Hand-over note, customer visit: builder of routing and milling machines

They need an AC servo motor, without a brake, to drive ball screws and belt pulleys. They will take 3,000 a year.

**Duty**
- 7 kW on 400 V: 22.3 Nm continuous at 3,000 rpm, top speed 5,000 rpm.
- 54 Nm for up to 1 s when accelerating; rms torque stays within the continuous figure.
- Rotor inertia at most 15 x 10^-4 kg m².
- 20-bit position over a 5 V serial link, and the rotor's place known at power-up.
- On the shaft: 1,176 N radially, 36.5 mm in front of the mounting face, and 392 N axially either way. Bearings to last 15,000 h at 3,000 rpm.

**Must fit**
- Machine face: 130 mm square, pilot 110 h7 x 6, four M8 screws on a 145 mm circle, driven from behind.
- Coupling: shaft 28 h6 x 55, ending 63 mm in front of the face, key 8 x 7 x 50, end tapped M8.
- Existing harness, plugged from above into these receptacles: power MS3102A22-22P, encoder CM10-R10P, auxiliary MS3102A14S-6P. The auxiliary lead has fused 230 V, earth and two alarm wires to the stop chain.

**Room, from the shaft axis**
- 85 mm to each side, 80 mm below, 130 mm above without plugs, and 380 mm behind the mounting face. A wall stands 450 mm behind that face.
- At most 22 kg, because one fitter holds it up to the face.

**Surroundings**
- 0 to 40 °C, dust, occasional drips: IP22. Vibration to 25 m/s².
- No water or compressed air at the axis.

**Money**
- Works cost of 650 euros. Tooling must pay back within two years, so over 6,000 motors.

**Design reasoning**

**1. What the axis asks.** 22.3 Nm at 314 rad/s is 7.0 kW. Three cases size the motor: continuous torque sets the heat, 54 Nm sets the grip of every joint, and 1,176 N on the shaft sets the front bearing.

**2. Getting the heat out.** In the winding of decision 4, a phase has the resistance of one coil: 32 turns of 0.37 m in 1.54 mm² copper, 0.185 Ω when hot. It loses 3 x 19.5² x 0.185 Ω = 211 W in its copper, before iron loss.
- Still air loses. A closed box filling the whole permitted room has about 0.32 m² of free surface and sheds 0.32 x 10 W/m²K x 60 K = 192 W. Its 13.6 litres would weigh 53 kg at half the density of steel.
- A fan on the side loses: 65 + 38 = 103 mm from the axis, against 85. On top, it would blow at one face of four.
- So a bought 120 x 38 mm, 230 V fan sits behind the motor and blows forward. Its alarm contact uses the two wires in the harness.

**3. A slim rotor.** The rotor is 55 mm over its magnets and 160 mm long. A 65 mm rotor of 115 mm has the same D²L, but its cores and magnets alone reach 14.1 x 10^-4 kg m², and shaft and balance rings take it past 15. Here cores give 4.2, magnets 5.1, and shaft, balance rings, bearing rings and wrap about 3.4: 12.7 x 10^-4.

Forty NdFeB magnets, 4.5 mm thick, sit in four rows on S355 cores. Alternate rows are turned by 3° against cogging. The cores are shrunk on the shaft by 0.04 mm, which presses with about 68 MPa and holds 68 x 10^6 x π x 0.032² / 2 x 0.16 x 0.12 = 2,100 Nm. At 5,000 rpm the 0.8 kg of magnets pull the glass wrap with 0.8 x 0.0253 x 524² / 2π = 880 N. Over 0.28 x 160 mm that is 20 MPa; cured glass banding bears several hundred, even hot. The running gap is (57 - 55.6) / 2 = 0.7 mm.

**4. Short coil ends.** Twelve teeth and ten poles put each coil round one tooth, so the wire stands only 4 + 7.25 = 11.25 mm out of the stack. A distributed winding would cross several slots and need more length.
- Each coil has 32 turns of 1.4 mm wire. Two are in series and two pairs in parallel per phase, so a coil carries 9.75 A, or 6.3 A/mm².
- I estimate 129 V a phase at 3,000 rpm. Then 3 x 129 x 19.5 / 314 = 24 Nm, which leaves 1.7 Nm for drag. The peak should need about 52 A.
- The laminations are whole rings. Separate teeth wind more easily, but twelve segments must then be joined true. The price is wire fed through slot mouths of about 2.6 mm.
- A four-layer ring board joins the 24 coil ends, which saves hand-laid links.

**5. A housing that grips when hot.** The housing is a 6063-T6 extrusion. A casting 222 mm long would need at least 1° of draft, 3.9 mm a side to bore away, and a far dearer die. The cost aim settles it.
- Its section makes the cooling ribs. The corners fall back to a 123 mm circle, which gives air a path and lets M8 heads reach the flange.
- The 112.2 mm stack is shrunk into a 112 JS7 bore. The loosest pair has 0.1275 mm of grip. Heating to 100 °C takes 112 x 11 x 10^-6 x 80 = 0.10 mm and leaves about 0.028 mm. That presses with about 1.3 MPa and holds 1.3 x 10^6 x π x 0.112² / 2 x 0.16 x 0.12 = 490 Nm. The spring pin only sets the stator's angle.

**6. Carrying the belt.** The bearing centres are 215 mm apart and the load hangs 53 mm in front. The front bearing takes 1,176 x 268 / 215 = 1,466 N, the rear one 290 N.
- Front: 6306. With 392 N outward and 135 N of preload, P = 0.56 x 1,466 + 1.9 x 527 = 1,822 N. With C = 28.1 kN it lasts about 20,000 h. A 6206 would last about 8,000 h.
- The front bearing is fixed both ways by shoulder, retainer, collar and circlip. The rear 6205 slides in a steel liner against a wave washer, because housing and shaft grow apart by 215 x 11 x 10^-6 x 80 = 0.19 mm.
- The C45 shaft has its highest nominal stress at the keyway's inner end. Taken as a 24 mm round, with 29 Nm of bending and 54 Nm of torque, it sees 41 MPa. Even a notch factor of 4 makes that only 164 MPa, below C45's fatigue limit of about 0.4 x 580 = 232 MPa.

**7. Twenty bits without a second set of bearings.** A complete encoder brings its own bearings and coupling. Instead, a glass disc sits on the shaft end and a reflective sensor reads it from a fixed board. 2,048 lines interpolated 512 times give 1,048,576 counts. At 5,000 rpm the lines pass at 2,048 x 83.3 = 171 kHz, which the board's circuit must follow. Three commutation tracks give the pole position at power-up. A turned ring centres the board and sets a 1.3 mm reading gap.

**8. Leading the air.** Two bent sheet halves form a 140 mm square shroud over the encoder and the last 72 mm of the housing. About 50 cm² stays free round the housing. A 50 mm slot on top lets the power pedestal and the encoder's plug through. Two stays on the rear bracket carry shroud and fan, so the encoder cover carries neither. Guards stand on both sides of the fan, because a finger can also enter through the open slot on top, just in front of the fan.

**9. Bringing the wires in.** Power leads of 3.5 mm² rise through a window into a cast pedestal, where earth has its own screw on the housing. The encoder receptacle sits on its cover, and the fan receptacle on a seat on the shroud. Gaskets, spigot O-rings, an oil seal and copper washers under the retainer screws close the motor itself.

**How the pieces are made at 3,000 a year**
- Die-cast A380, machined where it seats or seals: front flange, rear bracket, encoder cover, pedestal. Their thin walls, ribs and bosses would be slow to mill from solid. They need draft and even walls.
- Extruded 6063-T6: housing, fan receptacle seat.
- Stamped M400-50A: 320 laminations a motor, nearly a million a year, justify a progressive die.
- Moulded PBT-GF30: 24 equal insulators.
- Turned, with the fitting surfaces ground: shaft, rotor cores, balance rings, liner. Encoder hub and base are turned and need no grinding.
- Laser-cut, and bent where needed: retainer, stays, fan plate, shroud. No press tools to pay back.

**Assembly**
1. Bond the stack, fit liners, insulators and pins, wind, solder the ring board, test and pot.
2. Heat the housing to 170 °C, drop the stator in from the rear to its shoulder, drive the pin.
3. Fit earth lug, pedestal and power receptacle; solder the phase leads through the open rear.
4. Build and balance the rotor; add bearings, flange, retainer and seal.
5. Guide the rotor in from the front; bolt on flange and rear bracket.
6. Fit and align the encoder, plug it in, close the cover.
7. Add stays, fan unit and shroud halves, then key, labels and caps.

**Service.** Six M5 screws release both shroud halves and the fan plate. The encoder's cover can then be unscrewed. Screws without lock washers or lock nuts get thread-locking compound.

**Check against the brief**
- 22.3 Nm continuous at 40 °C: to be tested. The open slot behind the pedestal loses some air, and the PBT insulators limit the winding to about 130 °C.
- 54 Nm: the shaft and the grip of cores (2,100 Nm) and stator (490 Nm) hold; torque to be tested. For that second, the estimated 52 A exceeds the 46 A rating of the receptacle's contacts and the 30 A of the phase terminals. Both ratings are for lasting current, though, and the rms value stays at 19.5 A. One second at 52 A warms even the 3.5 mm² leads, thinner than either, by only (52 / 3.5)² x 0.023 Ωmm²/m / 3.45 J/cm³K = 1.5 K, so both can stay.
- 5,000 rpm: the wrap holds. No-load voltage is 129 x 5/3 x √3 = 372 V, so little is left for torque there. How much must be worked out from the winding's inductance and the amplifier's output voltage, then tested.
- Inertia: met, 12.7 x 10^-4 kg m² against 15 x 10^-4.
- 20 bits and place at power-up: missed. The board in the model carries only the sensor and the socket. Still to be worked out is the circuit that interpolates 512 times at 171 kHz, adds the place from the commutation tracks, and drives and clamps the serial pair in the protocol of the customer's amplifier, which they must name. The 20 bits are resolution, not accuracy. One sensor cannot cancel eccentricity: 0.01 mm off centre is 98 arcseconds.
- Bearing life: met by calculation, 20,000 h against 15,000 h; grease life to be tested.
- Machine face and coupling: met in fit. The pilot is 109.97 x 6 mm (h7 allows 109.965 to 110), with four 9 mm holes for M8 on 145 mm; the shaft is 28 h6 x 55, ending at 63 mm, with key 8 x 7 x 50 and M8 thread.
- Harness: missed. All three receptacles fit their plugs, but the prescribed auxiliary one is rated 250 V for DC and only 200 V for AC, so the fan's 230 V is too much for it. Before release the customer must choose: a receptacle and harness plug rated for at least 230 V AC, or a 115 V fan fed by a transformer in the cabinet. The model still has the 230 V fan and the prescribed receptacle.
- Room: met, with 339.7 of 380 mm behind the face, 74.3 of 85 mm to each side, 70 of 80 mm below and 117.1 of 130 mm above. The wall leaves 110 mm; the fan needs about 70.
- Mass: met, 18.5 of 22 kg.
- No water or compressed air: met, the fan needs only its 230 V.
- IP22 and 25 m/s²: to be tested. The open fan rules out a higher rating, and if it fails the machine must stop.
- 650 euros and tooling payback: not costed. Parts, labour and the tools, spread over 6,000 motors, must be added up before release. The extrusion, bent sheet, one stay for both sides and the bearingless encoder serve it.

design.py (build123d, millimetres) builds the pieces and their assembly, and ends with product, the parts list, where each made piece names the folder of its shop programs. Its other words: bodies: what moves as one, the first standing still; joins: how the copies of a body hold; joints: a tree, each at 0 in the pose drawn; cables: drawn only; order: each copy with the way it comes from, and how far; show: about six seconds of the product at work; stands: false if it is held, hung or bolted down; mounted: what a wall, door or bench holds; yearly: how many are made in a year; spec: the ratings, loads, sizes and flows of such a product; drives: what moves each axis; tools: tool points with their payload; tolerances: datums, sizes and fits that matter, by piece. Part 1 of 2:

FILE: design.py
"""Fan-cooled AC servo motor: 7 kW, 400 V, 130 mm flange, 12 teeth, 10 poles, 20-bit encoder, no brake."""

from functools import cache
from math import atan2, cos, degrees, radians, sin, sqrt, tan

from build123d import *

# Places along the motor (_X) count from the flange face. Round pieces have the motor's axis as their z.

# Frame
AXIS_HEIGHT = 70
FRAME = 130
FACE_W = 79
CORNER_D = 123
HOUSING_X, HOUSING_L = -12, 222
FIN_PITCH, FIN_GAP, FIN_GROOVES, FIN_DEPTH = 7, 4, 11, 11
TOP_GROOVES, TOP_GAP, TOP_DEPTH = (29.5, 35.25), 3.5, 3.5
FLUTES, FLUTE_STEP, FLUTE_D = 5, 2.2, 1.2
RAW_BORE, FRONT_BORE, STATOR_D, REAR_BORE = 108, 110, 112, 113
FRAME_BOLTS = [(sx * 31, sy * 54) for sx in (1, -1) for sy in (1, -1)]
BOLT_THREAD, BOLT_DRILL = 17, 20
DOWEL_AT, DOWEL_D, DOWEL_L, DOWEL_DEPTH, DOWEL_HOLE = (18, -58), 4, 10, 6, 4.1
WINDOW_X, WINDOW_L, WINDOW_W, WINDOW_R = -214, 22, 24, 4.5
PEDESTAL_THREAD, PEDESTAL_DRILL = 8.2, 9.1
STATOR_PIN_X, STATOR_PIN_D, STATOR_PIN_L = -178.5, 4, 12
EARTH_X, EARTH_THREAD, EARTH_DRILL = -186, 6.3, 7.4
LEAD_IN = 0.5
REAR_X = HOUSING_X - HOUSING_L

# Die castings
STOCK = 0.5
DRAFT_OUT, DRAFT_IN = 1.5, 3
SPIGOT_L, SEAL_GROOVE_AT, SEAL_GROOVE_W, SEAL_GROOVE_DEPTH, CORD = 7, 2, 2.7, 1.5, 2
SLIP, SPIGOT_PLAY = 0.03, 0.08
SHRINK_FIT, STATOR_GRIP = 0.04, 0.2
STATOR_BAND = 0.055  # either way on the laminations' rim
RIB, ROOT_R, CORE_PIN, CORE_PIN_L = 3.5, 1.2, (1.9, 1.4), 9

# Front flange
FLANGE_T, LOBE_T, LOBE_R = 12, 9, 10
MOUNT_PCD, MOUNT_HOLE = 145, 9
LOBES_W = MOUNT_PCD / sqrt(2) + 2 * LOBE_R
EDGE_BREAK = 0.3  # round the mounting face and at the mounting holes
PILOT_D, PILOT_L = 110, 6
PILOT_BORE, FLANGE_WALL = 100, 5
OIL_SEAL = (30, 45, 7)
OIL_SEAL_X, SEAL_BOSS_D, SEAL_BACK_D = -2, 54, 39
FRONT_BEARING, FRONT_BEARING_X = (30, 72, 19), -26
FRONT_HUB_D, FRONT_SHOULDER_D = 82, 62
RETAINER_D, RETAINER_T, RETAINER_PCD, RETAINER_BOSS_D = 96, 4, 84, 9
CLAMP_GAP, SEAL_WASHER, SEAL_WASHER_SINK_D = 0.2, (4.2, 8, 1), 9
BOLT_SINK, BOLT_SINK_D, POCKET_DEPTH, POCKET_RIM = 6.5, 11, 4.5, 3

# Rear bracket
BRACKET_T, BRACKET_RIM, BRACKET_WALL, DISH_D = 12, 7, 5, 106
REAR_BEARING, WAVE_ROOM = (25, 52, 15), 2
LINER_D, LINER_L, REAR_HUB_D = 58, 18, 67
LINER_GRIP, LINER_PLAY = 0.09, 0.05  # pressing the liner in closes its bore by 0.03
SHAFT_HOLE, ENCODER_PILOT_D, ENCODER_PILOT_L = 17, 60, 2
STAY_BOLTS = [(sx * 56, sy * 28) for sx in (1, -1) for sy in (1, -1)]
STAY_BOSS_D = 12
BACK_X = REAR_X - BRACKET_T
LINER_X = BACK_X + BRACKET_WALL
REAR_BEARING_X = LINER_X + WAVE_ROOM

# Stator
STACK_X, SHEET, SHEETS = -43, 0.5, 320
TEETH, STATOR_BORE, TOOTH_W = 12, 57, 9.4
TOOTH_ROOT, TOOTH_NECK, SHOE, SHOE_TIP, SLOT_R = 50, 31, (29.3, 6.5), (27, 5.9), 0.8
PEG_AT, PEG_HOLE, PEG_L = 52.2, 2.5, 3
KEY_SLOT_W, KEY_SLOT_DEPTH, KEY_POCKET_L = 4.2, 2.2, 6
FILM, CUFF, CUFF_ROOM, CUFF_PLAY = 0.25, 2, 2.4, 0.2  # a slot liner's cuffs stand out of the stack at both ends
SADDLE_H, SADDLE_R, CHEEK_T, CHEEK_W, CHEEK_H = 4, 2, 1.6, 14, 7
WALL_R, WALL_W, POST_W, POST_H = 54.2, 24, 7, 14
GATE_FLAT = WALL_R - 0.5  # a flat on the wall keeps the gate's vestige inside the wall's round
PIN_AT, PIN_D, PIN_L, PIN_FOOT, PIN_GRIP = (51.6, 7.3), 1.5, 16, 2, 0.012
PIN_COLLAR_D, PIN_COLLAR_T, PIN_EDGE = 2.4, 0.7, 0.2
COIL_IN, COIL_OUT, COIL_BUILD, WIRE_D, WRAP_H = 31.4, 49.4, 7.25, 1.4, 3
RING_D, RING_BORE, RING_T = 109, 58, 2
PHASE_AT = {"U": (9, 41), "V": (0, 42), "W": (-9, 41)}
PHASE_PIN_D, PHASE_LEAD_D, BARREL_D, BARREL_L = 2.5, 3.2, 4.6, 7
RESIN_D, RESIN_BORE, RESIN_FRONT = 109.6, 57.6, 12
STACK_L = SHEET * SHEETS
FILM_L = STACK_L + 2 * CUFF
STACK_END_X = STACK_X - STACK_L
RING_X = STACK_END_X - POST_H
CLOCK = 90 - degrees(atan2(PIN_AT[1], PIN_AT[0]))
TOOTH_ANGLES = [CLOCK + k * 360 / TEETH for k in range(TEETH)]

# Rotor
SHAFT_D, SHAFT_OUT, SHAFT_USE = 28, 63, 55
KEY, KEY_X, KEYWAY_W, KEYWAY_DEPTH = (8, 7, 50), 36.5, 7.97, 4  # keyway 8 P9
END_THREAD, END_DRILL = 16, 21
COLLAR_D, CORE_BORE, NECK_D, STUB_D, NOSE_D = 38, 32, 30, 16, 10
CLIP_GROOVE_D, CLIP_GROOVE_W, CLIP_T = 28.6, 1.6, 1.5
BEARING_FIT = 0.012
CORE_D, ROWS, POLES, MAGNET_D, MAGNET_ARC, STAGGER, BAND_T = 46, 4, 10, 55, 34, 3, 0.3
BALANCE_D, BALANCE_T, BALANCE_PCD, BALANCE_HOLE = 54, 6, 44, 4
HUB_X, NOSE_L, NOSE_THREAD, NOSE_DRILL = -249, 7, 11, 14
ROW_L = STACK_L / ROWS

# Encoder
HUB_L, HUB_SOCKET, HUB_FLANGE_D, HUB_FLANGE = 10, 7.5, 28, (3, 5)
DISC_D, DISC_T, TRACK_R, SENSOR = 50, 1, 21, (5, 5, 1.2)
BASE_D, BASE_H, BASE_RIM = 79, 11.5, 1
BOARD_D, BOARD_BORE, BOARD_T, BOARD_PCD, BOARD_ANGLES = 76, 19, 1.6, 68, (30, 150, 270)
SOCKET_AT, SOCKET, SOCKET_PITCH = (0, 18), (9.5, 4.2, 4.2), 1.25
COVER_D, COVER_L, COVER_WALL, COVER_FLANGE_D, COVER_FLANGE_T = 86, 32, 2.5, 91, 3
COVER_PCD, COVER_EAR_D, COVER_EDGE = 95, 11, 4
SEAT_H, SEAT_W, SIGNAL_X = 46, 28, -262
SIGNAL_HOLE, SIGNAL_THREAD, SIGNAL_DRILL = 13, 4.2, 5
GASKET_T, GASKET_GAP = 1, 0.8  # squeezed so far by M3 at 0.5 Nm and M4 at 1.2 Nm
COVER_X = BACK_X - GASKET_GAP

# Receptacles: flange, its thickness, hole pitch, shell, shell height, back, back length, contact
POWER_PLUG = (41.3, 3, 31.8, 34.9, 17, 31.5, 7, 3.6)  # MIL-DTL-5015 size 22, thread 1 3/8-18
FAN_PLUG = (30.2, 2.4, 23, 22.2, 14, 19, 6, 1.6)  # MIL-DTL-5015 size 14S, thread 7/8-20
SIGNAL_PLUG = (25, 2, 18, 15.5, 15, 12, 4, 1)  # CM10
POWER_PINS = [(0, -7.8), (-7.8, 0), (0, 7.8), (7.8, 0)]  # A, B, C, D: U, V, W, earth
FAN_PINS = [(-1.3, -4), (-4.2, -1.8), (0, 0), (-4.2, 1.8), (-1.3, 4), (4.2, 0)]
SIGNAL_PINS = [(0, y) for y in (-3.6, -1.2, 1.2, 3.6)] + [(x, y) for x in (-2.2, 2.2) for y in (0, -2.4, 2.4)]
CUP_L = (7, 4, 2.5)

# Pedestal and caps
POWER_X, PEDESTAL_H, PEDESTAL_WALL, PEDESTAL_HOLE = -204, 28, 3, 32.5
PEDESTAL_ROWS = [(0, -26, 33, 22.5), (9, -25.4, 32.7, 22.2), (28, -22, 21.5, 21.3)]  # height, rear, front, half width
PEDESTAL_R, COLUMN = 2, 3.6
POWER_CAP, FAN_CAP = (1.5, 4), (1.3, 3.5)  # wall, crown radius
CAP_GRIP = 0.025  # share of the shell that a cap is stretched by

# Shroud and fan
SHROUD, SHROUD_X, SHROUD_L, SHROUD_T, SHROUD_SLOT = 140, -162, 135, 1.5, 50
SHROUD_SEAM = 1
SCREW_X, SHROUD_SCREWS = -263, [(-15, 47), (15, 47), (0, -47)]
STAY_T, STAY_L, STAY_W, FOOT_W, FOOT_H, RELIEF = 2, 46, 110, 70, 18, 2.5
PLATE_H, PLATE_LEG, LEG_HOLE, LIP_W, LIP_L, LIP_H = 130, 56, 6, 84, 10, 68.5
FAN, FAN_L, FAN_FLANGE, FAN_THROAT, FAN_PITCH = 120, 38, 4, 116, 105
FAN_HUB_D, FAN_BLADES = 54, 5
FAN_BOX_W, FAN_BOX_L, FAN_BOX_TOP, FAN_BOX_X, FAN_LID_T = 42, 24, 72, -315, 0.8
FAN_PLUG_X, FAN_PLUG_Y, FAN_SEAT, FAN_SEAT_H, FAN_SEAT_HOLE = -275, 49, 31, 20, 20
NOTCH_W, NOTCH_FLOOR, FAN_WIRE_H, FAN_WIRE_D, FAN_WIRE_PITCH = 12, 61.5, 64.5, 1.3, 1.5
CLINCH_HOLE = {3: 4.2, 5: 6.4}
FAN_X = SHROUD_X - SHROUD_L
STAY_Y = SHROUD / 2 - 2 * SHROUD_T

# Labels: length, width, place
RATING_LABEL, WARNING_LABEL, LABEL_T, LABEL_R = (38, 27, -106), (44, 20, -47.5), 0.1, 1

CLEAR = {3: 3.4, 4: 4.5, 5: 5.5, 6: 6.6}
UP = (Align.CENTER, Align.CENTER, Align.MIN)
DOWN = (Align.CENTER, Align.CENTER, Align.MAX)


def polar(radius, angle):
    return radius * cos(radians(angle)), radius * sin(radians(angle))


def turned_by(point, angle):
    c, s = polar(1, angle)
    return point[0] * c - point[1] * s, point[0] * s + point[1] * c


def circle_of(diameter, angles=(45, 135, 225, 315)):
    return [polar(diameter / 2, a) for a in angles]


def square_of(pitch):
    return [(sx * pitch / 2, sy * pitch / 2) for sx, sy in ((1, 1), (-1, 1), (-1, -1), (1, -1))]


def lean(depth, angle):
    return depth * tan(radians(angle))


def half_section(points):
    """The section of a round piece, from (radius, z) corners; a third number rounds that corner."""
    with BuildSketch(Plane.XZ) as section:
        with BuildLine():
            Polyline(*[p[:2] for p in points], close=True)
        make_face()
        for corner in (p for p in points if len(p) > 2):
            fillet(section.vertices().sort_by_distance(corner[:2])[0], corner[2])
    return section.sketch


def folded(points, thickness, radius, plane=Plane.XY):
    """The section of a bent sheet. The points run along its outside, turning left."""
    with BuildSketch(plane) as section:
        with BuildLine():
            FilletPolyline(*points, radius=radius + thickness)
            offset(amount=thickness, side=Side.LEFT)
        make_face()
    return section.sketch


def ring_section(bore, outside, length, inner=0.0, outer=0.0):
    """Corners of a plain ring, with its bore and its rim chamfered."""
    a, b = bore / 2, outside / 2
    corners = [(a + inner, 0), (b - outer, 0), (b, outer), (b, length - outer), (b - outer, length), (a + inner, length), (a, length - inner), (a, inner)]
    return list(dict.fromkeys(corners))


def spigot_section(diameter, start, way):
    """Corners of a spigot with its O-ring groove and lead-in, from its shoulder to its end."""
    r = (diameter - SPIGOT_PLAY) / 2
    root = diameter / 2 - SEAL_GROOVE_DEPTH
    a, b = SEAL_GROOVE_AT, SEAL_GROOVE_AT + SEAL_GROOVE_W
    corners = [(r, 0), (r, a), (root, a), (root, b), (r, b), (r, SPIGOT_L - LEAD_IN), (r - LEAD_IN, SPIGOT_L)]
    return [(x, start + way * z) for x, z in corners]


# Frame ---------------------------------------------------------------------------------------------

def frame_outline(z=0):
    with BuildSketch(Plane.XY.offset(z)) as outline:
        RectangleRounded(FRAME, FACE_W, 1)
        RectangleRounded(FACE_W, FRAME, 1)
        Circle(CORNER_D / 2)
    return outline.sketch


def housing_profile():
    with BuildSketch() as profile:
        add(frame_outline())
        for k in range(FIN_GROOVES):
            y = (k - FIN_GROOVES // 2) * FIN_PITCH
            depth = min(FIN_DEPTH, FRAME / 2 - sqrt((CORNER_D / 2) ** 2 - y ** 2))
            with Locations((FRAME / 2, y), (-FRAME / 2, y)):
                RectangleRounded(2 * depth, FIN_GAP, 1, mode=Mode.SUBTRACT)
        with Locations(*[(sx * x, sy * FRAME / 2) for x in TOP_GROOVES for sx in (1, -1) for sy in (1, -1)]):
            RectangleRounded(TOP_GAP, 2 * TOP_DEPTH, 1, mode=Mode.SUBTRACT)
        with Locations(*circle_of(CORNER_D, [45 + 90 * q + (k - FLUTES // 2) * FLUTE_STEP for q in range(4) for k in range(FLUTES)])):
            Circle(FLUTE_D / 2, mode=Mode.SUBTRACT)
    return profile.sketch


STATOR_STOP = STACK_X - REAR_X
HOUSING_BORE = [(REAR_BORE / 2 + 0.6, 0), (REAR_BORE / 2, 1.5), (REAR_BORE / 2, STATOR_STOP - STACK_L - 3), (STATOR_D / 2, STATOR_STOP - STACK_L - 1),
                (STATOR_D / 2, STATOR_STOP), (FRONT_BORE / 2, STATOR_STOP), (FRONT_BORE / 2, HOUSING_L - 1.5), (FRONT_BORE / 2 + 0.6, HOUSING_L)]
PEDESTAL_SCREWS = [(y, POWER_X - REAR_X + x) for x, y in square_of(POWER_PLUG[2])]


def drilled(diameter, depth, thread=None, thread_depth=0):
    """A blind hole below z = 0, with the drill's point and, if tapped, the thread at its full size."""
    mouth = [(thread / 2, 0), (thread / 2, -thread_depth), (diameter / 2, -thread_depth)] if thread else [(diameter / 2, 0)]
    with BuildPart() as hole:
        revolve(half_section([(0, 0), *mouth, (diameter / 2, -depth), (0, -depth - lean(diameter / 2, 20))]), Axis.Z)
    return hole.part


def make_housing():
    """z = 0 is the rear end, +y the top."""
    bolt_hole, dowel_hole = drilled(5, BOLT_DRILL, 6, BOLT_THREAD), drilled(DOWEL_D, DOWEL_DEPTH)
    earth_hole, pedestal_hole = drilled(3.3, EARTH_DRILL, 4, EARTH_THREAD), drilled(2.5, PEDESTAL_DRILL, 3, PEDESTAL_THREAD)
    top = Plane.ZX.offset(FRAME / 2)
    with BuildPart() as housing:
        extrude(housing_profile(), HOUSING_L)
        revolve(half_section([(0, 0), *HOUSING_BORE, (0, HOUSING_L)]), Axis.Z, mode=Mode.SUBTRACT)
        for z, turn in ((0, 180), (HOUSING_L, 0)):
            with Locations(*[Location((x, y, z), (turn, 0, 0)) for x, y in FRAME_BOLTS]):
                add(bolt_hole, mode=Mode.SUBTRACT)
            with Locations(Location((*DOWEL_AT, z), (turn, 0, 0))):
                add(dowel_hole, mode=Mode.SUBTRACT)
        with BuildSketch(top):
            with Locations((WINDOW_X - REAR_X, 0)):
                RectangleRounded(WINDOW_L, WINDOW_W, WINDOW_R)
            with Locations((STATOR_PIN_X - REAR_X, 0)):
                Circle(STATOR_PIN_D / 2)
        extrude(amount=-15, mode=Mode.SUBTRACT)
        with Locations(*[top.location * Pos(z, x) for x, z in PEDESTAL_SCREWS]):
            add(pedestal_hole, mode=Mode.SUBTRACT)
        with Locations(top.location * Pos(EARTH_X - REAR_X, 0)):
            add(earth_hole, mode=Mode.SUBTRACT)
    return housing.part


FRONT_SEAT_X = FRONT_BEARING_X + FRONT_BEARING[2]
HUB_FACE_X = FRONT_BEARING_X + CLAMP_GAP
SPIGOT_END_X = -FLANGE_T - SPIGOT_L
SEAL_BOSS_X = OIL_SEAL_X + OIL_SEAL[2]
FLANGE_FRONT = [(PILOT_D / 2 - SLIP / 2 - LEAD_IN, PILOT_L), (PILOT_D / 2 - SLIP / 2, PILOT_L - LEAD_IN), (PILOT_D / 2 - SLIP / 2, 0)]
FLANGE_BORE = [(FRONT_BEARING[1] / 2 + LEAD_IN, HUB_FACE_X), (FRONT_BEARING[1] / 2, HUB_FACE_X + LEAD_IN), (FRONT_BEARING[1] / 2, FRONT_SEAT_X)]
SEAL_BORE = [(OIL_SEAL[1] / 2 + LEAD_IN, SEAL_BOSS_X), (OIL_SEAL[1] / 2, SEAL_BOSS_X - 1), (OIL_SEAL[1] / 2, OIL_SEAL_X), (SEAL_BACK_D / 2, OIL_SEAL_X), (SEAL_BACK_D / 2, -FLANGE_WALL)]


def flange_pockets():
    """A shallow relief cores the mounting face out between the pilot and the rim."""
    with BuildSketch(Plane.XY.offset(STOCK)) as pockets:
        Rectangle(FRAME - 2 * POCKET_RIM, FACE_W - POCKET_RIM)
        Rectangle(FACE_W - POCKET_RIM, FRAME - 2 * POCKET_RIM)
        Circle(CORNER_D / 2)
        fillet(pockets.vertices(), 2)
        Circle(PILOT_D / 2 + 2, mode=Mode.SUBTRACT)
    return pockets.sketch


@cache
def flange_casting():
    """The flange as it leaves the die, which parts at the mounting face."""
    s, hub_x = STOCK, HUB_FACE_X - STOCK
    seat, spigot = FRONT_BEARING[1] / 2 - s, FRONT_BORE / 2 + s
    web = [(SEAL_BACK_D / 2 - s, -FLANGE_WALL), (FRONT_SHOULDER_D / 2 - 0.2, -FLANGE_WALL, ROOT_R), (FRONT_SHOULDER_D / 2, FRONT_SEAT_X - s),
           (seat - 0.7, FRONT_SEAT_X - s, ROOT_R), (seat, hub_x), (FRONT_HUB_D / 2, hub_x), (FRONT_HUB_D / 2 + lean(21, DRAFT_IN), -FLANGE_WALL, ROOT_R),
           (spigot - 5.2, -FLANGE_WALL, ROOT_R), (spigot - 4.4, SPIGOT_END_X - s), (spigot, SPIGOT_END_X - s), (spigot + 0.3, -FLANGE_T - s),
           (PILOT_D / 2 + s + 0.3, s), (PILOT_D / 2 + s, PILOT_L + s), (PILOT_BORE / 2, PILOT_L + s), (PILOT_BORE / 2 - 0.5, 0, ROOT_R),
           (SEAL_BOSS_D / 2 + 0.4, 0, ROOT_R), (SEAL_BOSS_D / 2, SEAL_BOSS_X + s), (OIL_SEAL[1] / 2 - s, SEAL_BOSS_X + s),
           (OIL_SEAL[1] / 2 - s - 0.5, OIL_SEAL_X + s, ROOT_R), (SEAL_BACK_D / 2 - s - 0.3, OIL_SEAL_X + s)]
    with BuildPart() as relief:
        extrude(flange_pockets(), -POCKET_DEPTH - s, taper=DRAFT_IN + 1)
        fillet(relief.edges().group_by(Axis.Z)[0], ROOT_R)
    with BuildPart() as casting:
        extrude(frame_outline(s), -(FLANGE_T + 2 * s), taper=DRAFT_OUT)
        with BuildSketch(Plane.XY.offset(s)):
            RectangleRounded(LOBES_W, LOBES_W, LOBE_R)
        extrude(amount=-(LOBE_T + s), taper=DRAFT_OUT)
        Cylinder(FRONT_BORE / 2 - 1, 4 * FLANGE_T, mode=Mode.SUBTRACT)
        revolve(half_section(web), Axis.Z)
        add(relief.part, mode=Mode.SUBTRACT)
        with Locations(*[(x, y, s) for x, y in circle_of(MOUNT_PCD)]):
            Cone(MOUNT_HOLE / 2 - 1, MOUNT_HOLE / 2 - s, LOBE_T + s, align=DOWN, mode=Mode.SUBTRACT)
        with BuildSketch(Plane.XY.offset(-FLANGE_WALL)):
            with Locations(*circle_of(RETAINER_PCD)):
                Circle(RETAINER_BOSS_D / 2 + 0.8)
        extrude(amount=hub_x + FLANGE_WALL, taper=2)
        with BuildSketch(Plane.XY.offset(-FLANGE_WALL)):
            with PolarLocations((FRONT_HUB_D + FRONT_BORE) / 4 - 2, 4):
                Rectangle(13, RIB + 1)
        extrude(amount=SPIGOT_END_X + FLANGE_WALL + 2, taper=DRAFT_IN)
        with Locations(*[Location((x, y, z), (turn, 0, 0)) for x, y in circle_of(RETAINER_PCD) for z, turn in ((0, 180), (hub_x, 0))]):
            Cone(*CORE_PIN, CORE_PIN_L, align=UP, mode=Mode.SUBTRACT)
    return casting.part


def make_front_flange():
    """z = 0 is the mounting face: pilot 110 h7, four holes for M8 on a circle of 145."""
    casting, dowel_hole, far = flange_casting(), drilled(DOWEL_HOLE, DOWEL_DEPTH), FRAME
    spigot = spigot_section(FRONT_BORE, -FLANGE_T, -1)
    with BuildPart() as flange:
        add(casting)
        revolve(half_section([(0, PILOT_L), *FLANGE_FRONT, (far, 0), (far, 20), (0, 20)]), Axis.Z, mode=Mode.SUBTRACT)
        revolve(half_section([(0, SEAL_BOSS_X), (SEAL_BOSS_D / 2 + 2, SEAL_BOSS_X), (SEAL_BOSS_D / 2 + 2, 20), (0, 20)]), Axis.Z, mode=Mode.SUBTRACT)
        revolve(half_section([(0, SEAL_BOSS_X), *SEAL_BORE, (0, -FLANGE_WALL)]), Axis.Z, mode=Mode.SUBTRACT)
        rear = [(0, FRONT_SEAT_X), *FLANGE_BORE[::-1], (49, HUB_FACE_X), (49, SPIGOT_END_X), *spigot[::-1], (far, -FLANGE_T), (far, -40), (0, -40)]
        revolve(half_section(rear), Axis.Z, mode=Mode.SUBTRACT)
        with Locations(*circle_of(MOUNT_PCD)):
            Hole(MOUNT_HOLE / 2)
        with Locations(*FRAME_BOLTS):
            CounterBoreHole(CLEAR[6] / 2, BOLT_SINK_D / 2, BOLT_SINK)
        with Locations(*circle_of(RETAINER_PCD)):
            Hole(CLEAR[4] / 2)
            Cylinder(SEAL_WASHER_SINK_D / 2, SEAL_WASHER[2], align=DOWN, mode=Mode.SUBTRACT)
        with Locations(Location((*DOWEL_AT, -FLANGE_T), (180, 0, 0))):
            add(dowel_hole, mode=Mode.SUBTRACT)
    return flange.part


BRACKET_FLOOR = BRACKET_WALL - BRACKET_T
HUB_END = BRACKET_FLOOR + LINER_L
BRACKET_BORE = [(LINER_D / 2 + LEAD_IN, HUB_END), (LINER_D / 2, HUB_END - LEAD_IN), (LINER_D / 2, BRACKET_FLOOR), (SHAFT_HOLE / 2, BRACKET_FLOOR)]
BRACKET_BACK = [((ENCODER_PILOT_D - SLIP) / 2 - LEAD_IN, -BRACKET_T - ENCODER_PILOT_L), ((ENCODER_PILOT_D - SLIP) / 2, -BRACKET_T - ENCODER_PILOT_L + LEAD_IN), ((ENCODER_PILOT_D - SLIP) / 2, -BRACKET_T)]
COVER_THREAD, COVER_DRILL, BASE_THREAD, BASE_DRILL = 8, 10, 8, 10


@cache
def bracket_casting():
    """The bracket as it leaves the die, which parts at the face that meets the housing."""
    s, back = STOCK, -BRACKET_T - STOCK
    seat, spigot, pilot = LINER_D / 2 - s, REAR_BORE / 2 + s, ENCODER_PILOT_D / 2 + s
    dish = [(SHAFT_HOLE / 2 - s - 0.4, -BRACKET_T), (pilot - 4.7, -BRACKET_T, ROOT_R), (pilot - 4.5, back - ENCODER_PILOT_L), (pilot, back - ENCODER_PILOT_L), (pilot + 0.2, back, 0.6),
            (DISH_D / 2, back), (DISH_D / 2 + 1, -BRACKET_RIM, ROOT_R), (spigot + 0.3, -BRACKET_RIM), (spigot + 0.3, s), (spigot, SPIGOT_L + s), (spigot - 4.4, SPIGOT_L + s),
            (DISH_D / 2 - 4.5, BRACKET_FLOOR, ROOT_R), (REAR_HUB_D / 2 + lean(LINER_L, DRAFT_IN), BRACKET_FLOOR, ROOT_R), (REAR_HUB_D / 2, HUB_END + s), (seat, HUB_END + s),
            (seat - 0.7, BRACKET_FLOOR + s, ROOT_R), (SHAFT_HOLE / 2 - s, BRACKET_FLOOR + s)]
    with BuildPart() as casting:
        with BuildSketch(Plane.XY.offset(s)):
            Circle(CORNER_D / 2)
            RectangleRounded(FACE_W, FRAME, 5)
            with Locations(*STAY_BOLTS):
                Circle(STAY_BOSS_D / 2 + 0.5)
        extrude(amount=-BRACKET_RIM - s, taper=DRAFT_OUT)
        Cylinder(REAR_BORE / 2 - 1, 4 * BRACKET_T, mode=Mode.SUBTRACT)
        revolve(half_section(dish), Axis.Z)
        with BuildSketch(Plane.XY.offset(-BRACKET_RIM)):
            with Locations(*STAY_BOLTS):
                Circle(STAY_BOSS_D / 2)
        extrude(amount=back + BRACKET_RIM, taper=DRAFT_IN)
        with BuildSketch(Plane.XY.offset(-BRACKET_RIM)):
            for x, y in STAY_BOLTS:
                SlotCenterPoint((0.88 * x, 0.88 * y), (0.92 * x, 0.92 * y), RIB + 1)
        extrude(amount=-BRACKET_WALL + 1, taper=DRAFT_IN)
        with Locations(*[(x, y, back) for x, y in STAY_BOLTS]):
            Cone(*CORE_PIN, CORE_PIN_L, align=UP, mode=Mode.SUBTRACT)
        with BuildSketch(Plane.XY.offset(BRACKET_FLOOR)):
            with Locations(*circle_of(COVER_PCD)):
                Circle(5)
            with Locations(*circle_of(BOARD_PCD, BOARD_ANGLES)):
                Circle(4.5)
        extrude(amount=8, taper=DRAFT_IN)
        with BuildSketch(Plane.XY.offset(BRACKET_FLOOR)):
            with PolarLocations((REAR_HUB_D + DISH_D) / 4, 6):
                Rectangle(21, RIB + 0.5)
        extrude(amount=6, taper=DRAFT_IN)
    return casting.part


def make_rear_bracket():
    """z = 0 is the face that meets the housing."""
    casting, far = bracket_casting(), FRAME
    cover_hole, base_hole = drilled(3.3, COVER_DRILL, 4, COVER_THREAD), drilled(2.5, BASE_DRILL, 3, BASE_THREAD)
    spigot, pilot_end = spigot_section(REAR_BORE, 0, 1), -BRACKET_T - ENCODER_PILOT_L
    with BuildPart() as bracket:
        add(casting)
        front = [(0, pilot_end), (SHAFT_HOLE / 2, pilot_end), *BRACKET_BORE[::-1], (45, HUB_END), (45, SPIGOT_L), *spigot[::-1], (far, 0), (far, 20), (0, 20)]
        revolve(half_section(front), Axis.Z, mode=Mode.SUBTRACT)
        revolve(half_section([(0, pilot_end), *BRACKET_BACK, (far, -BRACKET_T), (far, -20), (0, -20)]), Axis.Z, mode=Mode.SUBTRACT)
        with Locations(*FRAME_BOLTS):
            Hole(CLEAR[6] / 2)
        with Locations(*STAY_BOLTS):
            Hole(5 / 2)
        with Locations(DOWEL_AT):
            Hole(DOWEL_HOLE / 2)
        with Locations(*[Location((x, y, -BRACKET_T), (180, 0, 0)) for x, y in circle_of(COVER_PCD)]):
            add(cover_hole, mode=Mode.SUBTRACT)
        with Locations(*[Location((x, y, -BRACKET_T), (180, 0, 0)) for x, y in circle_of(BOARD_PCD, BOARD_ANGLES)]):
            add(base_hole, mode=Mode.SUBTRACT)
    return bracket.part


LINER_SECTION = ring_section(REAR_BEARING[1] + LINER_PLAY, LINER_D + LINER_GRIP, LINER_L, LEAD_IN, LEAD_IN)


def make_bearing_liner():
    with BuildPart() as liner:
        revolve(half_section(LINER_SECTION), Axis.Z)
    return liner.part


def make_bearing_retainer():
    with BuildPart() as retainer:
        with BuildSketch():
            Circle(RETAINER_D / 2)
            Circle(FRONT_SHOULDER_D / 2, mode=Mode.SUBTRACT)
        extrude(amount=RETAINER_T)
        with Locations(*circle_of(RETAINER_PCD)):
            Hole(4 / 2)
    return retainer.part


# Stator --------------------------------------------------------------------------------------------

def slot_corners(mouth):
    """One slot about +x, from mouth to mouth, turning left."""
    half = 180 / TEETH
    flank = [turned_by(p, -half) for p in (*mouth, (TOOTH_NECK, TOOTH_W / 2), (TOOTH_ROOT, TOOTH_W / 2))]
    return [*flank, (TOOTH_ROOT / cos(radians(half)), 0), *[(x, -y) for x, y in flank[::-1]]]


def make_lamination():
    """The shrink fit on its rim carries the torque, also when hot; the slot there takes the pin that clocks the stator."""
    # A layer is one ring, not twelve tooth segments, and the wire is fed in through the slots' mouths
    with BuildSketch() as slot:
        Polygon(*slot_corners([SHOE_TIP, SHOE]), align=None)
        fillet(slot.vertices().filter_by(lambda v: v.X > TOOTH_NECK - 1), SLOT_R)
    with BuildPart() as lamination:
        with BuildSketch():
            Circle((STATOR_D + STATOR_GRIP) / 2)
            Circle(STATOR_BORE / 2, mode=Mode.SUBTRACT)
            with PolarLocations(0, TEETH, 180 / TEETH):
                add(slot.sketch, mode=Mode.SUBTRACT)
            with PolarLocations(PEG_AT, TEETH):
                Circle(PEG_HOLE / 2, mode=Mode.SUBTRACT)
            with PolarLocations(STATOR_D / 2, 1, 90 - CLOCK):
                Rectangle(2 * KEY_SLOT_DEPTH, KEY_SLOT_W, mode=Mode.SUBTRACT)
        extrude(amount=SHEET)
    return lamination.part


def sheet_turn(k):
    """Only the sheets under the stator pin have their slot on top, so that the pin stands in a closed pocket."""
    return CLOCK if abs(STACK_X - (k + 0.5) * SHEET - STATOR_PIN_X) < KEY_POCKET_L / 2 else CLOCK + 180


def make_slot_liner():
    with BuildPart() as liner:
        extrude(folded(slot_corners([SHOE]), FILM, SLOT_R - FILM), FILM_L, dir=(0, 0, 1))
    return liner.part


SADDLE_W = TOOTH_W + 2 * FILM + 0.1
PINS = [(PIN_AT[0], side * PIN_AT[1]) for side in (1, -1)]


@cache
def cuff_rooms():
    """The two slots beside a tooth, carried on above the stack for the liners' cuffs."""
    with BuildPart() as rooms:
        for side in (1, -1):
            with BuildSketch():
                Polygon(*[turned_by(p, side * 180 / TEETH) for p in slot_corners([SHOE])], align=None)
                offset(amount=CUFF_PLAY, kind=Kind.INTERSECTION)
            extrude(amount=CUFF_ROOM, taper=DRAFT_IN)
    return rooms.part


@cache
def make_insulator():
    """The end cap of one tooth, which runs along +x; z = 0 lies on the stack, and its rebates lap over the liners' cuffs."""
    rooms = cuff_rooms()
    with BuildPart() as insulator:
        with Locations(((TOOTH_NECK + TOOTH_ROOT) / 2, 0)):
            Box(TOOTH_ROOT - TOOTH_NECK + 1, SADDLE_W, SADDLE_H, align=UP)
        fillet(insulator.edges().filter_by(Axis.X).group_by(Axis.Z)[-1], SADDLE_R)
        with BuildSketch():
            with Locations((COIL_IN - CHEEK_T / 2, 0)):
                Rectangle(CHEEK_T, CHEEK_W)
        extrude(amount=CHEEK_H, taper=1)
        for width, height, outside in ((WALL_W, CHEEK_H, WALL_R), (POST_W, POST_H, WALL_R - 0.8)):
            with BuildSketch():
                Circle(outside)
                with Locations((COIL_OUT + (WALL_R - outside) / 2, 0)):
                    Rectangle(GATE_FLAT - COIL_OUT, width, align=(Align.MIN, Align.CENTER), mode=Mode.INTERSECT)
            extrude(amount=height, taper=1)
        add(rooms, mode=Mode.SUBTRACT)
        with Locations((PEG_AT, 0)):
            Cone(PEG_HOLE / 2 - 0.2, PEG_HOLE / 2 - 0.06, PEG_L, align=DOWN)
        with Locations(*[(x, y, PIN_FOOT) for x, y in PINS]):
            Cylinder((PIN_D - PIN_GRIP) / 2, CHEEK_H, align=UP, mode=Mode.SUBTRACT)
    return insulator.part


def pin_section():
    r, collar, top, c = PIN_D / 2, PIN_COLLAR_D / 2, POST_H - PIN_FOOT, PIN_EDGE
    foot = top - PIN_COLLAR_T
    return [(0, 0), (r - c, 0), (r, c), (r, foot), (collar - c, foot), (collar, foot + c), (collar, top), (r, top), (r, PIN_L - c), (r - c, PIN_L), (0, PIN_L)]


@cache
def make_terminal_pin():
    """Its knurled foot is pressed into the insulator; the connection board lies on its collar."""
    with BuildPart() as pin:
        revolve(half_section(pin_section()), Axis.Z)
    return pin.part


@cache
def make_coil(filled=False):
    """32 turns of 1.4 mm wire round one tooth, with both ends wrapped on their pins at z > 0."""
    length, outer = STACK_L + 2 * SADDLE_H, Plane.YZ.offset(COIL_OUT)
    with BuildPart() as coil:
        with BuildSketch(outer):
            with Locations((0, -STACK_L / 2)):
                RectangleRounded(SADDLE_W + 2 * COIL_BUILD, length + 2 * COIL_BUILD, SADDLE_R + COIL_BUILD)
        extrude(amount=COIL_IN - COIL_OUT, taper=180 / TEETH)
        with Locations(*[(x, y, CHEEK_H) for x, y in PINS]):
            Cylinder(PIN_D / 2 + WIRE_D - 0.2, WRAP_H, align=UP)
        with Locations(*[(COIL_OUT - 0.3, y, CHEEK_H + 1) for x, y in PINS]):
            Cylinder(WIRE_D / 2, 3, rotation=(0, 90, 0))
        if not filled:
            with BuildSketch(outer):
                with Locations((0, -STACK_L / 2)):
                    RectangleRounded(SADDLE_W, length, SADDLE_R)
            extrude(amount=COIL_IN - COIL_OUT, mode=Mode.SUBTRACT)
            with Locations(*[(x, y, CHEEK_H) for x, y in PINS]):
                Cylinder(PIN_D / 2 + 0.02, WRAP_H, align=UP, mode=Mode.SUBTRACT)
    return coil.part


def make_encapsulation():
    """Resin round both coil ends, joined through the gaps between the coils; z = 0 is the stack's rear end."""
    coil, insulator, pin, rooms, half = make_coil(filled=True), make_insulator(), make_terminal_pin(), cuff_rooms(), 180 / TEETH
    ends = (0, 0, 0), Location((0, 0, -STACK_L), (180, 0, 0))
    with BuildPart() as sector:
        for z, height in ((0, POST_H), (-STACK_L - RESIN_FRONT, RESIN_FRONT)):
            revolve(Rot(0, 0, -half) * Pos(0, 0, z) * half_section(ring_section(RESIN_BORE, RESIN_D, height)), Axis.Z, 2 * half)
        with Locations(*ends):
            add(rooms, mode=Mode.SUBTRACT)
        with BuildSketch(Plane.XY.offset(CUFF_ROOM)):
            a, b = COIL_IN + 1, COIL_OUT - 1
            Polygon((a, -lean(a, half)), (b, -lean(b, half)), (b, lean(b, half)), (a, lean(a, half)), align=None)
        extrude(amount=-STACK_L - 2 * CUFF_ROOM)
        add(coil, mode=Mode.SUBTRACT)
        with Locations(*ends):
            add(insulator, mode=Mode.SUBTRACT)
        with Locations(*[(x, y, PIN_FOOT) for x, y in PINS]):
            add(pin, mode=Mode.SUBTRACT)
    with BuildPart() as resin:
        with PolarLocations(0, TEETH):
            add(sector.part.solids().sort_by(SortBy.VOLUME)[-1])
        with Locations(*[(*turned_by(p, -CLOCK), POST_H) for p in PHASE_AT.values()]):
            Cylinder(PHASE_PIN_D / 2, 1, align=DOWN, mode=Mode.SUBTRACT)
    return resin.part


RING_PINS = [turned_by(p, a) for a in TOOTH_ANGLES for p in PINS]
PIN_HOLE, PHASE_HOLE = PIN_D + 0.2, PHASE_PIN_D + 0.2


def make_connection_board():
    with BuildPart() as board:
        with BuildSketch():
            Circle(RING_D / 2)
            Circle(RING_BORE / 2, mode=Mode.SUBTRACT)
            with Locations(*RING_PINS):
                Circle(PIN_HOLE / 2, mode=Mode.SUBTRACT)
            with Locations(*PHASE_AT.values()):
                Circle(PHASE_HOLE / 2, mode=Mode.SUBTRACT)
        extrude(amount=RING_T)
    return board.part


def make_phase_terminal():
    """A right-angle solder cup, open toward the lead window; its pin goes through the board below z = 0."""
    with BuildPart() as terminal:
        Box(BARREL_D, BARREL_D, BARREL_D, align=UP)
        Cylinder(PHASE_PIN_D / 2, RING_T + 1, align=DOWN)
        with Locations(Location((0, 0, BARREL_D / 2 + 0.2), (-90, 0, 0))):
            Cylinder(BARREL_D / 2 - 0.3, BARREL_L, align=UP)
    return terminal.part


# Rotor ---------------------------------------------------------------------------------------------

COLLAR_X = STACK_X + BALANCE_T
SEAT_END_X = STACK_END_X - BALANCE_T
REAR_SHOULDER_X = REAR_BEARING_X + REAR_BEARING[2]
SHAFT_END_X = HUB_X - NOSE_L
SHAFT_STEPS = [  # diameter, front end, rear end
    (SHAFT_D, SHAFT_OUT, SHAFT_OUT - SHAFT_USE),
    (FRONT_BEARING[0] + BEARING_FIT, SHAFT_OUT - SHAFT_USE, FRONT_BEARING_X),
    (COLLAR_D, FRONT_BEARING_X, COLLAR_X),
    (CORE_BORE + SHRINK_FIT, COLLAR_X, SEAT_END_X),
    (NECK_D, SEAT_END_X, REAR_SHOULDER_X),
    (REAR_BEARING[0] + BEARING_FIT, REAR_SHOULDER_X, REAR_BEARING_X - 1),
    (STUB_D, REAR_BEARING_X - 1, HUB_X),
    (NOSE_D - 0.02, HUB_X, SHAFT_END_X),
]


def shaft_section():
    """Corners from the output end to the encoder end; each step is chamfered at its open side."""
    corners, largest = [], max(range(len(SHAFT_STEPS)), key=lambda k: SHAFT_STEPS[k][0])
    for k, (diameter, front, rear) in enumerate(SHAFT_STEPS):
        r = diameter / 2
        corners += [(r - LEAD_IN, front), (r, front - LEAD_IN)] if k <= largest else [(r, front)]
        corners += [(r, rear + LEAD_IN), (r - LEAD_IN, rear)] if k >= largest else [(r, rear)]
    return corners


def make_shaft():
    """z = 0 lies in the flange face. Output end 28 h6, keyway to DIN 6885, tapped M8."""
    end_hole, nose_hole = drilled(6.8, END_DRILL, 8, END_THREAD), drilled(3.3, NOSE_DRILL, 4, NOSE_THREAD)
    with BuildPart() as shaft:
        revolve(half_section([(0, SHAFT_OUT), *shaft_section(), (0, SHAFT_END_X)]), Axis.Z)
        with BuildSketch(Plane.XY.offset(FRONT_SEAT_X)):
            Circle(COLLAR_D / 2)
            Circle(CLIP_GROOVE_D / 2, mode=Mode.SUBTRACT)
        extrude(amount=CLIP_GROOVE_W, mode=Mode.SUBTRACT)
        with BuildSketch(Plane.ZX.offset(SHAFT_D / 2 - KEYWAY_DEPTH)):
            with Locations((KEY_X, 0)):
                SlotOverall(KEY[2], KEYWAY_W)
        extrude(amount=KEY[1], mode=Mode.SUBTRACT)
        with Locations((0, 0, SHAFT_OUT)):
            add(end_hole, mode=Mode.SUBTRACT)
        with Locations(Location((0, 0, SHAFT_END_X), (180, 0, 0))):
            add(nose_hole, mode=Mode.SUBTRACT)
    return shaft.part


CORE_SECTION = ring_section(CORE_BORE, CORE_D - 0.1, ROW_L, LEAD_IN, LEAD_IN)
BALANCE_SECTION = ring_section(CORE_BORE, BALANCE_D, BALANCE_T, LEAD_IN, LEAD_IN)
BALANCE_HOLES = circle_of(BALANCE_PCD, range(0, 360, 360 // POLES))


def make_rotor_core():
    with BuildPart() as core:
        revolve(half_section(CORE_SECTION), Axis.Z)
    return core.part


def make_balance_ring():
    with BuildPart() as ring:
        revolve(half_section(BALANCE_SECTION), Axis.Z)
        with Locations(*BALANCE_HOLES):
            Hole(BALANCE_HOLE / 2)
    return ring.part


def make_magnet():
    with BuildPart() as magnet:
        revolve(half_section(ring_section(CORE_D, MAGNET_D, ROW_L - 0.2)), Axis.Z, MAGNET_ARC)
    return magnet.part


def make_ring(bore, outside, length, inner=0.0, outer=0.0):
    with BuildPart() as ring:
        revolve(half_section(ring_section(bore, outside, length, inner, outer)), Axis.Z)
    return ring.part


# Encoder -------------------------------------------------------------------------------------------

HUB_OUTSIDE = [(STUB_D / 2, 0), (STUB_D / 2, HUB_FLANGE[0]), (HUB_FLANGE_D / 2, HUB_FLANGE[0]), (HUB_FLANGE_D / 2, HUB_FLANGE[1]),
               (STUB_D / 2, HUB_FLANGE[1]), (STUB_D / 2, HUB_L - LEAD_IN), (STUB_D / 2 - LEAD_IN, HUB_L)]
HUB_INSIDE = [(NOSE_D / 2 + 0.3, 0), (NOSE_D / 2, 0.3), (NOSE_D / 2, HUB_SOCKET), (CLEAR[4] / 2, HUB_SOCKET), (CLEAR[4] / 2, HUB_L)]
BASE_INSIDE = [(BOARD_D / 2 + 0.4, BASE_H + BASE_RIM), (BOARD_D / 2 + 0.1, BASE_H + BASE_RIM - 0.3), (BOARD_D / 2 + 0.1, BASE_H), (ENCODER_PILOT_D / 2, BASE_H),
               (ENCODER_PILOT_D / 2, LEAD_IN), (ENCODER_PILOT_D / 2 + LEAD_IN, 0)]
BOARD_SCREWS = circle_of(BOARD_PCD, BOARD_ANGLES)


def make_encoder_hub():
    with BuildPart() as hub:
        revolve(half_section([*HUB_OUTSIDE, *HUB_INSIDE[::-1]]), Axis.Z)
    return hub.part


def make_encoder_base():
    with BuildPart() as base:
        revolve(half_section([(BASE_D / 2, 0), (BASE_D / 2, BASE_H + BASE_RIM), *BASE_INSIDE]), Axis.Z)
        with Locations(*BOARD_SCREWS):
            Hole(CLEAR[3] / 2)
    return base.part


def make_encoder_board():
    with BuildPart() as board:
        with BuildSketch():
            Circle(BOARD_D / 2)
            Circle(BOARD_BORE / 2, mode=Mode.SUBTRACT)
            with Locations(*BOARD_SCREWS):
                Circle(3.2 / 2, mode=Mode.SUBTRACT)
        extrude(amount=BOARD_T)
    return board.part


def make_encoder_sensor():
    with BuildPart() as sensor:
        Box(*SENSOR, align=DOWN)
    return sensor.part


def make_encoder_socket():
    with BuildPart() as socket:
        Box(*SOCKET, align=UP)
        with Locations((0, 0, 1)):
            Box(SOCKET[0] - 2, SOCKET[1] - 1.6, SOCKET[2], align=UP, mode=Mode.SUBTRACT)
        with Locations((0, 1.4, 1)):
            Box(2, 0.8, SOCKET[2], align=UP, mode=Mode.SUBTRACT)
    return socket.part


PLUG_H = 6


def make_encoder_plug():
    with BuildPart() as plug:
        with Locations((0, 0, 1)):
            Box(SOCKET[0] - 2, SOCKET[1] - 1.6, PLUG_H - 1, align=UP)
        with Locations((0, 1.4, 1)):
            Box(2, 0.8, PLUG_H - 1, align=UP)
    return plug.part


def cover_outline():
    with BuildSketch() as outline:
        Circle(COVER_FLANGE_D / 2)
        with Locations(*circle_of(COVER_PCD)):
            Circle(COVER_EAR_D / 2)
    return outline.sketch


SIGNAL_Z = COVER_X - SIGNAL_X


@cache
def cover_casting():
    """The cover as it leaves the die, which parts at its sealing face."""
    s, inside = STOCK, COVER_D / 2 - COVER_WALL
    with BuildPart() as room:
        with BuildSketch(Plane.XY.offset(-s)):
            Circle(inside + 0.1)
        extrude(amount=COVER_L - COVER_WALL + s, taper=2)
        fillet(room.edges().group_by(Axis.Z)[-1], COVER_EDGE - COVER_WALL)
    with BuildPart() as casting:
        with BuildSketch(Plane.XY.offset(-s)):
            Circle(COVER_D / 2 + 0.1)
        extrude(amount=COVER_L + s, taper=2)
        fillet(casting.edges().group_by(Axis.Z)[-1], COVER_EDGE)
        extrude(Pos(0, 0, -s) * cover_outline(), COVER_FLANGE_T + s, taper=DRAFT_IN)
        with BuildSketch(Plane.XY.offset(-s)):
            with Locations((0, SEAT_H + 1.2)):
                RectangleRounded(SEAT_W + 1.5, 16, 2, align=(Align.CENTER, Align.MAX))
        extrude(amount=COVER_L - 3 + s, taper=DRAFT_OUT)
        add(room.part, mode=Mode.SUBTRACT)
    return casting.part


def make_encoder_cover():
    """z = 0 is the sealing face, +y the top."""
    casting, screw_hole, seat = cover_casting(), drilled(2.5, SIGNAL_DRILL, 3, SIGNAL_THREAD), Plane.ZX.offset(SEAT_H)
    with BuildPart() as cover:
        add(casting)
        split(bisect_by=Plane.XY)
        split(bisect_by=seat, keep=Keep.BOTTOM)
        with Locations(*circle_of(COVER_PCD)):
            Hole(CLEAR[4] / 2)
        with BuildSketch(seat):
            with Locations((SIGNAL_Z, 0)):
                Circle(SIGNAL_HOLE / 2)
        extrude(amount=-10, mode=Mode.SUBTRACT)
        with Locations(*[seat.location * Pos(SIGNAL_Z + z, x) for x, z in square_of(SIGNAL_PLUG[2])]):
            add(screw_hole, mode=Mode.SUBTRACT)
    return cover.part


def make_cover_gasket():
    with BuildPart() as gasket:
        with BuildSketch():
            add(cover_outline())
            Circle(COVER_D / 2 - COVER_WALL, mode=Mode.SUBTRACT)
            with Locations(*circle_of(COVER_PCD)):
                Circle(CLEAR[4] / 2, mode=Mode.SUBTRACT)
        extrude(amount=GASKET_T)
    return gasket.part


# Pedestal, receptacles and caps --------------------------------------------------------------------

def pedestal_section(z, rear, front, half, inset=0):
    with BuildSketch(Plane.XY.offset(z)) as section:
        with Locations(((front + rear) / 2, 0)):
            RectangleRounded(front - rear - 2 * inset, 2 * (half - inset), PEDESTAL_R)
    return section.sketch


def pedestal_row(z):
    a, b = PEDESTAL_ROWS[:2] if z < PEDESTAL_ROWS[1][0] else PEDESTAL_ROWS[1:]
    return [p + (q - p) * (z - a[0]) / (b[0] - a[0]) for p, q in zip(a, b)]


@cache
def pedestal_casting():
    """The pedestal as it leaves the die, which parts at its foot."""
    s, knee, roof, pitch = STOCK, PEDESTAL_ROWS[1][0], PEDESTAL_H - PEDESTAL_WALL, POWER_PLUG[2] / 2
    with BuildPart() as room:
        loft([pedestal_section(*pedestal_row(z), PEDESTAL_WALL + extra) for z, extra in ((-s, -0.2), (knee - 1, 0), (roof, 0.4))], ruled=True)
        fillet(room.edges().group_by(Axis.Z)[-1], ROOT_R)
        with BuildSketch(Plane.XY.offset(roof)):
            with Locations((pitch, pitch + 4), (pitch, -pitch - 4)):
                RectangleRounded(2 * COLUMN + 1, 2 * COLUMN + 9, COLUMN)
            with Locations((-pitch - 4, pitch + 4), (-pitch - 4, -pitch - 4)):
                RectangleRounded(2 * COLUMN + 9, 2 * COLUMN + 9, COLUMN)
        extrude(amount=-roof - s, taper=2, mode=Mode.SUBTRACT)
    with BuildPart() as casting:
        loft([pedestal_section(*pedestal_row(z)) for z in (-s, knee, PEDESTAL_H + s)], ruled=True)
        add(room.part, mode=Mode.SUBTRACT)
        with Locations((0, 0, roof)):
            Cone(PEDESTAL_HOLE / 2, PEDESTAL_HOLE / 2 + 0.3, PEDESTAL_WALL + s, align=UP, mode=Mode.SUBTRACT)
    return casting.part


def make_pedestal():
    """z = 0 is its foot, under the middle of the receptacle; +x is the front."""
    casting = pedestal_casting()
    with BuildPart() as pedestal:
        add(casting)
        split(bisect_by=Plane.XY)
        split(bisect_by=Plane.XY.offset(PEDESTAL_H), keep=Keep.BOTTOM)
        with Locations(*square_of(POWER_PLUG[2])):
            Hole(CLEAR[3] / 2)
    return pedestal.part


def make_pedestal_gasket():
    """It overhangs the lead window, and keeps the leads off its edges."""
    _, rear, front, half = PEDESTAL_ROWS[0]
    with BuildPart() as gasket:
        with BuildSketch():
            with Locations(((front + rear) / 2, 0)):
                RectangleRounded(front - rear, 2 * half, PEDESTAL_R)
                RectangleRounded(front - rear - 8, WINDOW_W - 2, PEDESTAL_R, mode=Mode.SUBTRACT)
            with Locations(*square_of(POWER_PLUG[2])):
                Circle(CLEAR[3] / 2, mode=Mode.SUBTRACT)
        extrude(amount=GASKET_T)
    return gasket.part


def make_receptacle(sizes, pins, cup):
    """z = 0 is the underside of its flange; solder cups below, pins in a keyed shell above."""
    flange, thick, pitch, shell, height, back, back_l, contact = sizes
    with BuildPart() as receptacle:
        with BuildSketch():
            RectangleRounded(flange, flange, (flange - pitch) / 2 - 0.5)
            with Locations(*square_of(pitch)):
                Circle(3.2 / 2, mode=Mode.SUBTRACT)
        extrude(amount=thick)
        Cylinder(shell / 2, thick + height, align=UP)
        chamfer(receptacle.edges().group_by(Axis.Z)[-1], LEAD_IN)
        Cylinder(back / 2, back_l, align=DOWN)
        with BuildSketch(Plane.XY.offset(thick + 2)):
            Circle(shell / 2 - 1.8)
            with Locations((shell / 2 - 1.8, 0)):
                Rectangle(2, 2, mode=Mode.SUBTRACT)
        extrude(amount=height, mode=Mode.SUBTRACT)
        with Locations(*[(x, y, -back_l - cup) for x, y in pins]):
            Cylinder(contact / 2, cup + back_l + thick + height - 3, align=UP)
    return receptacle.part


def make_flange_gasket(sizes):
    flange, _, pitch, _, _, back, _, _ = sizes
    with BuildPart() as gasket:
        with BuildSketch():
            RectangleRounded(flange, flange, (flange - pitch) / 2 - 0.5)
            Circle(back / 2 + 0.4, mode=Mode.SUBTRACT)
            with Locations(*square_of(pitch)):
                Circle(CLEAR[3] / 2, mode=Mode.SUBTRACT)
        extrude(amount=GASKET_T)
    return gasket.part

def cap(sizes, wall, crown):
    """z = 0 is the inside of its crown, which lies on the shell's rim; the skirt grips near the top."""
    r, skirt = sizes[3] / 2, sizes[4] - 0.3
    grip = r * (1 - CAP_GRIP)
    with BuildPart() as dust_cap:
        with Locations((0, 0, -skirt)):
            Cone(r + wall + 0.4, r + wall + 0.1, skirt + wall + 1, align=UP)
        fillet(dust_cap.edges().group_by(Axis.Z)[-1], crown)
        inside = [(0, 1), (grip - 2.2, 1), (grip - 1.8, 0), (grip - 0.5, 0), (grip, -0.5), (grip, -3.5), (r + 0.2, -skirt + 0.5), (r + 0.6, -skirt), (0, -skirt)]
        revolve(half_section(inside), Axis.Z, mode=Mode.SUBTRACT)
    return dust_cap.part


def make_power_cap():
    return cap(POWER_PLUG, *POWER_CAP)


def make_fan_cap():
    return cap(FAN_PLUG, *FAN_CAP)


LUG_T, LUG_L, EARTH_LEAD_D, EARTH_LOOP_R = 0.8, 6, PHASE_LEAD_D, 10
LUG_REACH = EARTH_X - POWER_X - POWER_PINS[3][0]


def make_earth_lug():
    with BuildPart() as lug:
        with BuildSketch():
            Circle(4)
            Rectangle(LUG_REACH, 4, align=(Align.MAX, Align.MIN))
            Circle(4.3 / 2, mode=Mode.SUBTRACT)
        extrude(amount=LUG_T)
        with Locations(Location((-LUG_REACH, 0, BARREL_D / 2 + 0.1), (-90, 0, 0))):
            Cylinder(BARREL_D / 2, LUG_L, align=UP)
    return lug.part


# Shroud and fan ------------------------------------------------------------------------------------

SHROUD_TOP, SHROUD_FOOT = (SHROUD - SHROUD_SLOT) / 2, (SHROUD - SHROUD_SEAM) / 2
SHROUD_MID_X = SHROUD_X - SHROUD_L / 2


def shroud_screws(side):
    return [(side * (SCREW_X + x - SHROUD_MID_X), y) for x, y in SHROUD_SCREWS]


def shroud_half(side):
    """A channel whose web's outside is z = 0; +y is the top."""
    half = SHROUD / 2
    with BuildPart() as shroud:
        section = folded([(-half, SHROUD_FOOT), (-half, 0), (half, 0), (half, SHROUD_TOP)], SHROUD_T, SHROUD_T, Plane.YZ)
        extrude(section, SHROUD_L / 2, both=True)
        with Locations(*shroud_screws(side)):
            Cylinder(CLEAR[5] / 2, 4 * SHROUD_T, mode=Mode.SUBTRACT)
    return shroud.part


def make_near_shroud():
    return shroud_half(-1)


def make_far_shroud():
    channel = shroud_half(1)
    with BuildPart() as shroud:
        add(channel)
        with BuildSketch(Plane.ZX.offset(SHROUD / 2)):
            with Locations((SHROUD / 2 - FAN_PLUG_Y, FAN_PLUG_X - SHROUD_MID_X)):
                Circle(FAN_SEAT_HOLE / 2)
                with Locations(*square_of(FAN_PLUG[2])):
                    Circle(CLINCH_HOLE[3] / 2)
        extrude(amount=-SHROUD_T, mode=Mode.SUBTRACT)
    return shroud.part


FOOT_AT = BACK_X - SCREW_X
STAY_HOLES = [(x, sy * y) for x, y in SHROUD_SCREWS for sy in (1, -1)]
FOOT_HOLES = [(y, STAY_Y - x) for x, y in STAY_BOLTS[:2]]
STAY_CORNER_R = 3


def make_stay():
    """One piece for both sides: its web's outside is z = 0, and its foot bolts to the rear bracket."""
    root = FOOT_AT - 3 * STAY_T
    with BuildPart() as stay:
        with BuildSketch():
            RectangleRounded(STAY_L, STAY_W, STAY_CORNER_R)
            with Locations((root, 0)):
                Rectangle(STAY_L, FOOT_W + 2 * RELIEF, align=(Align.MIN, Align.CENTER), mode=Mode.SUBTRACT)
            with Locations(*STAY_HOLES):
                Circle(CLINCH_HOLE[5] / 2, mode=Mode.SUBTRACT)
        extrude(amount=STAY_T)
        extrude(folded([(root, 0), (FOOT_AT, 0), (FOOT_AT, FOOT_H)], STAY_T, STAY_T, Plane.XZ), FOOT_W / 2, both=True)
        with BuildSketch(Plane.YZ.offset(FOOT_AT)):
            with Locations(*FOOT_HOLES):
                Circle(CLEAR[5] / 2)
        extrude(amount=-STAY_T, mode=Mode.SUBTRACT)
    return stay.part


PLATE_HALF = SHROUD / 2 - SHROUD_T
LEG_HOLES = [(y, SCREW_X + x - FAN_X) for x, y in SHROUD_SCREWS]


def make_fan_plate():
    """z = 0 is the face that carries the fan; its legs reach forward inside the shroud, and its lip back over the fan."""
    t = SHROUD_T
    with BuildPart() as plate:
        extrude(folded([(-PLATE_HALF, PLATE_LEG), (-PLATE_HALF, 0), (PLATE_HALF, 0), (PLATE_HALF, PLATE_LEG)], t, t, Plane.XZ), PLATE_H / 2, both=True)
        extrude(folded([(LIP_H, -LIP_L), (LIP_H, t), (PLATE_H / 2 - 2, t)], t, t, Plane.YZ), LIP_W / 2, both=True)
        with BuildSketch():
            Circle(FAN_THROAT / 2)
            with Locations(*square_of(FAN_PITCH)):
                Circle(CLEAR[4] / 2)
            with Locations((FAN_PLUG_Y, NOTCH_FLOOR)):
                Rectangle(NOTCH_W, 10, align=(Align.CENTER, Align.MIN))
        extrude(amount=t, mode=Mode.SUBTRACT)
        with BuildSketch(Plane.YZ):
            with Locations(*LEG_HOLES):
                Circle(LEG_HOLE / 2)
        extrude(amount=SHROUD, both=True, mode=Mode.SUBTRACT)
    return plate.part


def fan_seat_profile():
    with BuildSketch() as profile:
        RectangleRounded(FAN_SEAT, FAN_SEAT, 2)
        Circle(FAN_SEAT_HOLE / 2, mode=Mode.SUBTRACT)
        with Locations(*square_of(FAN_PLUG[2])):
            Circle(CLEAR[3] / 2, mode=Mode.SUBTRACT)
    return profile.sketch


def make_fan_seat():
    with BuildPart() as seat:
        extrude(fan_seat_profile(), FAN_SEAT_H)
    return seat.part
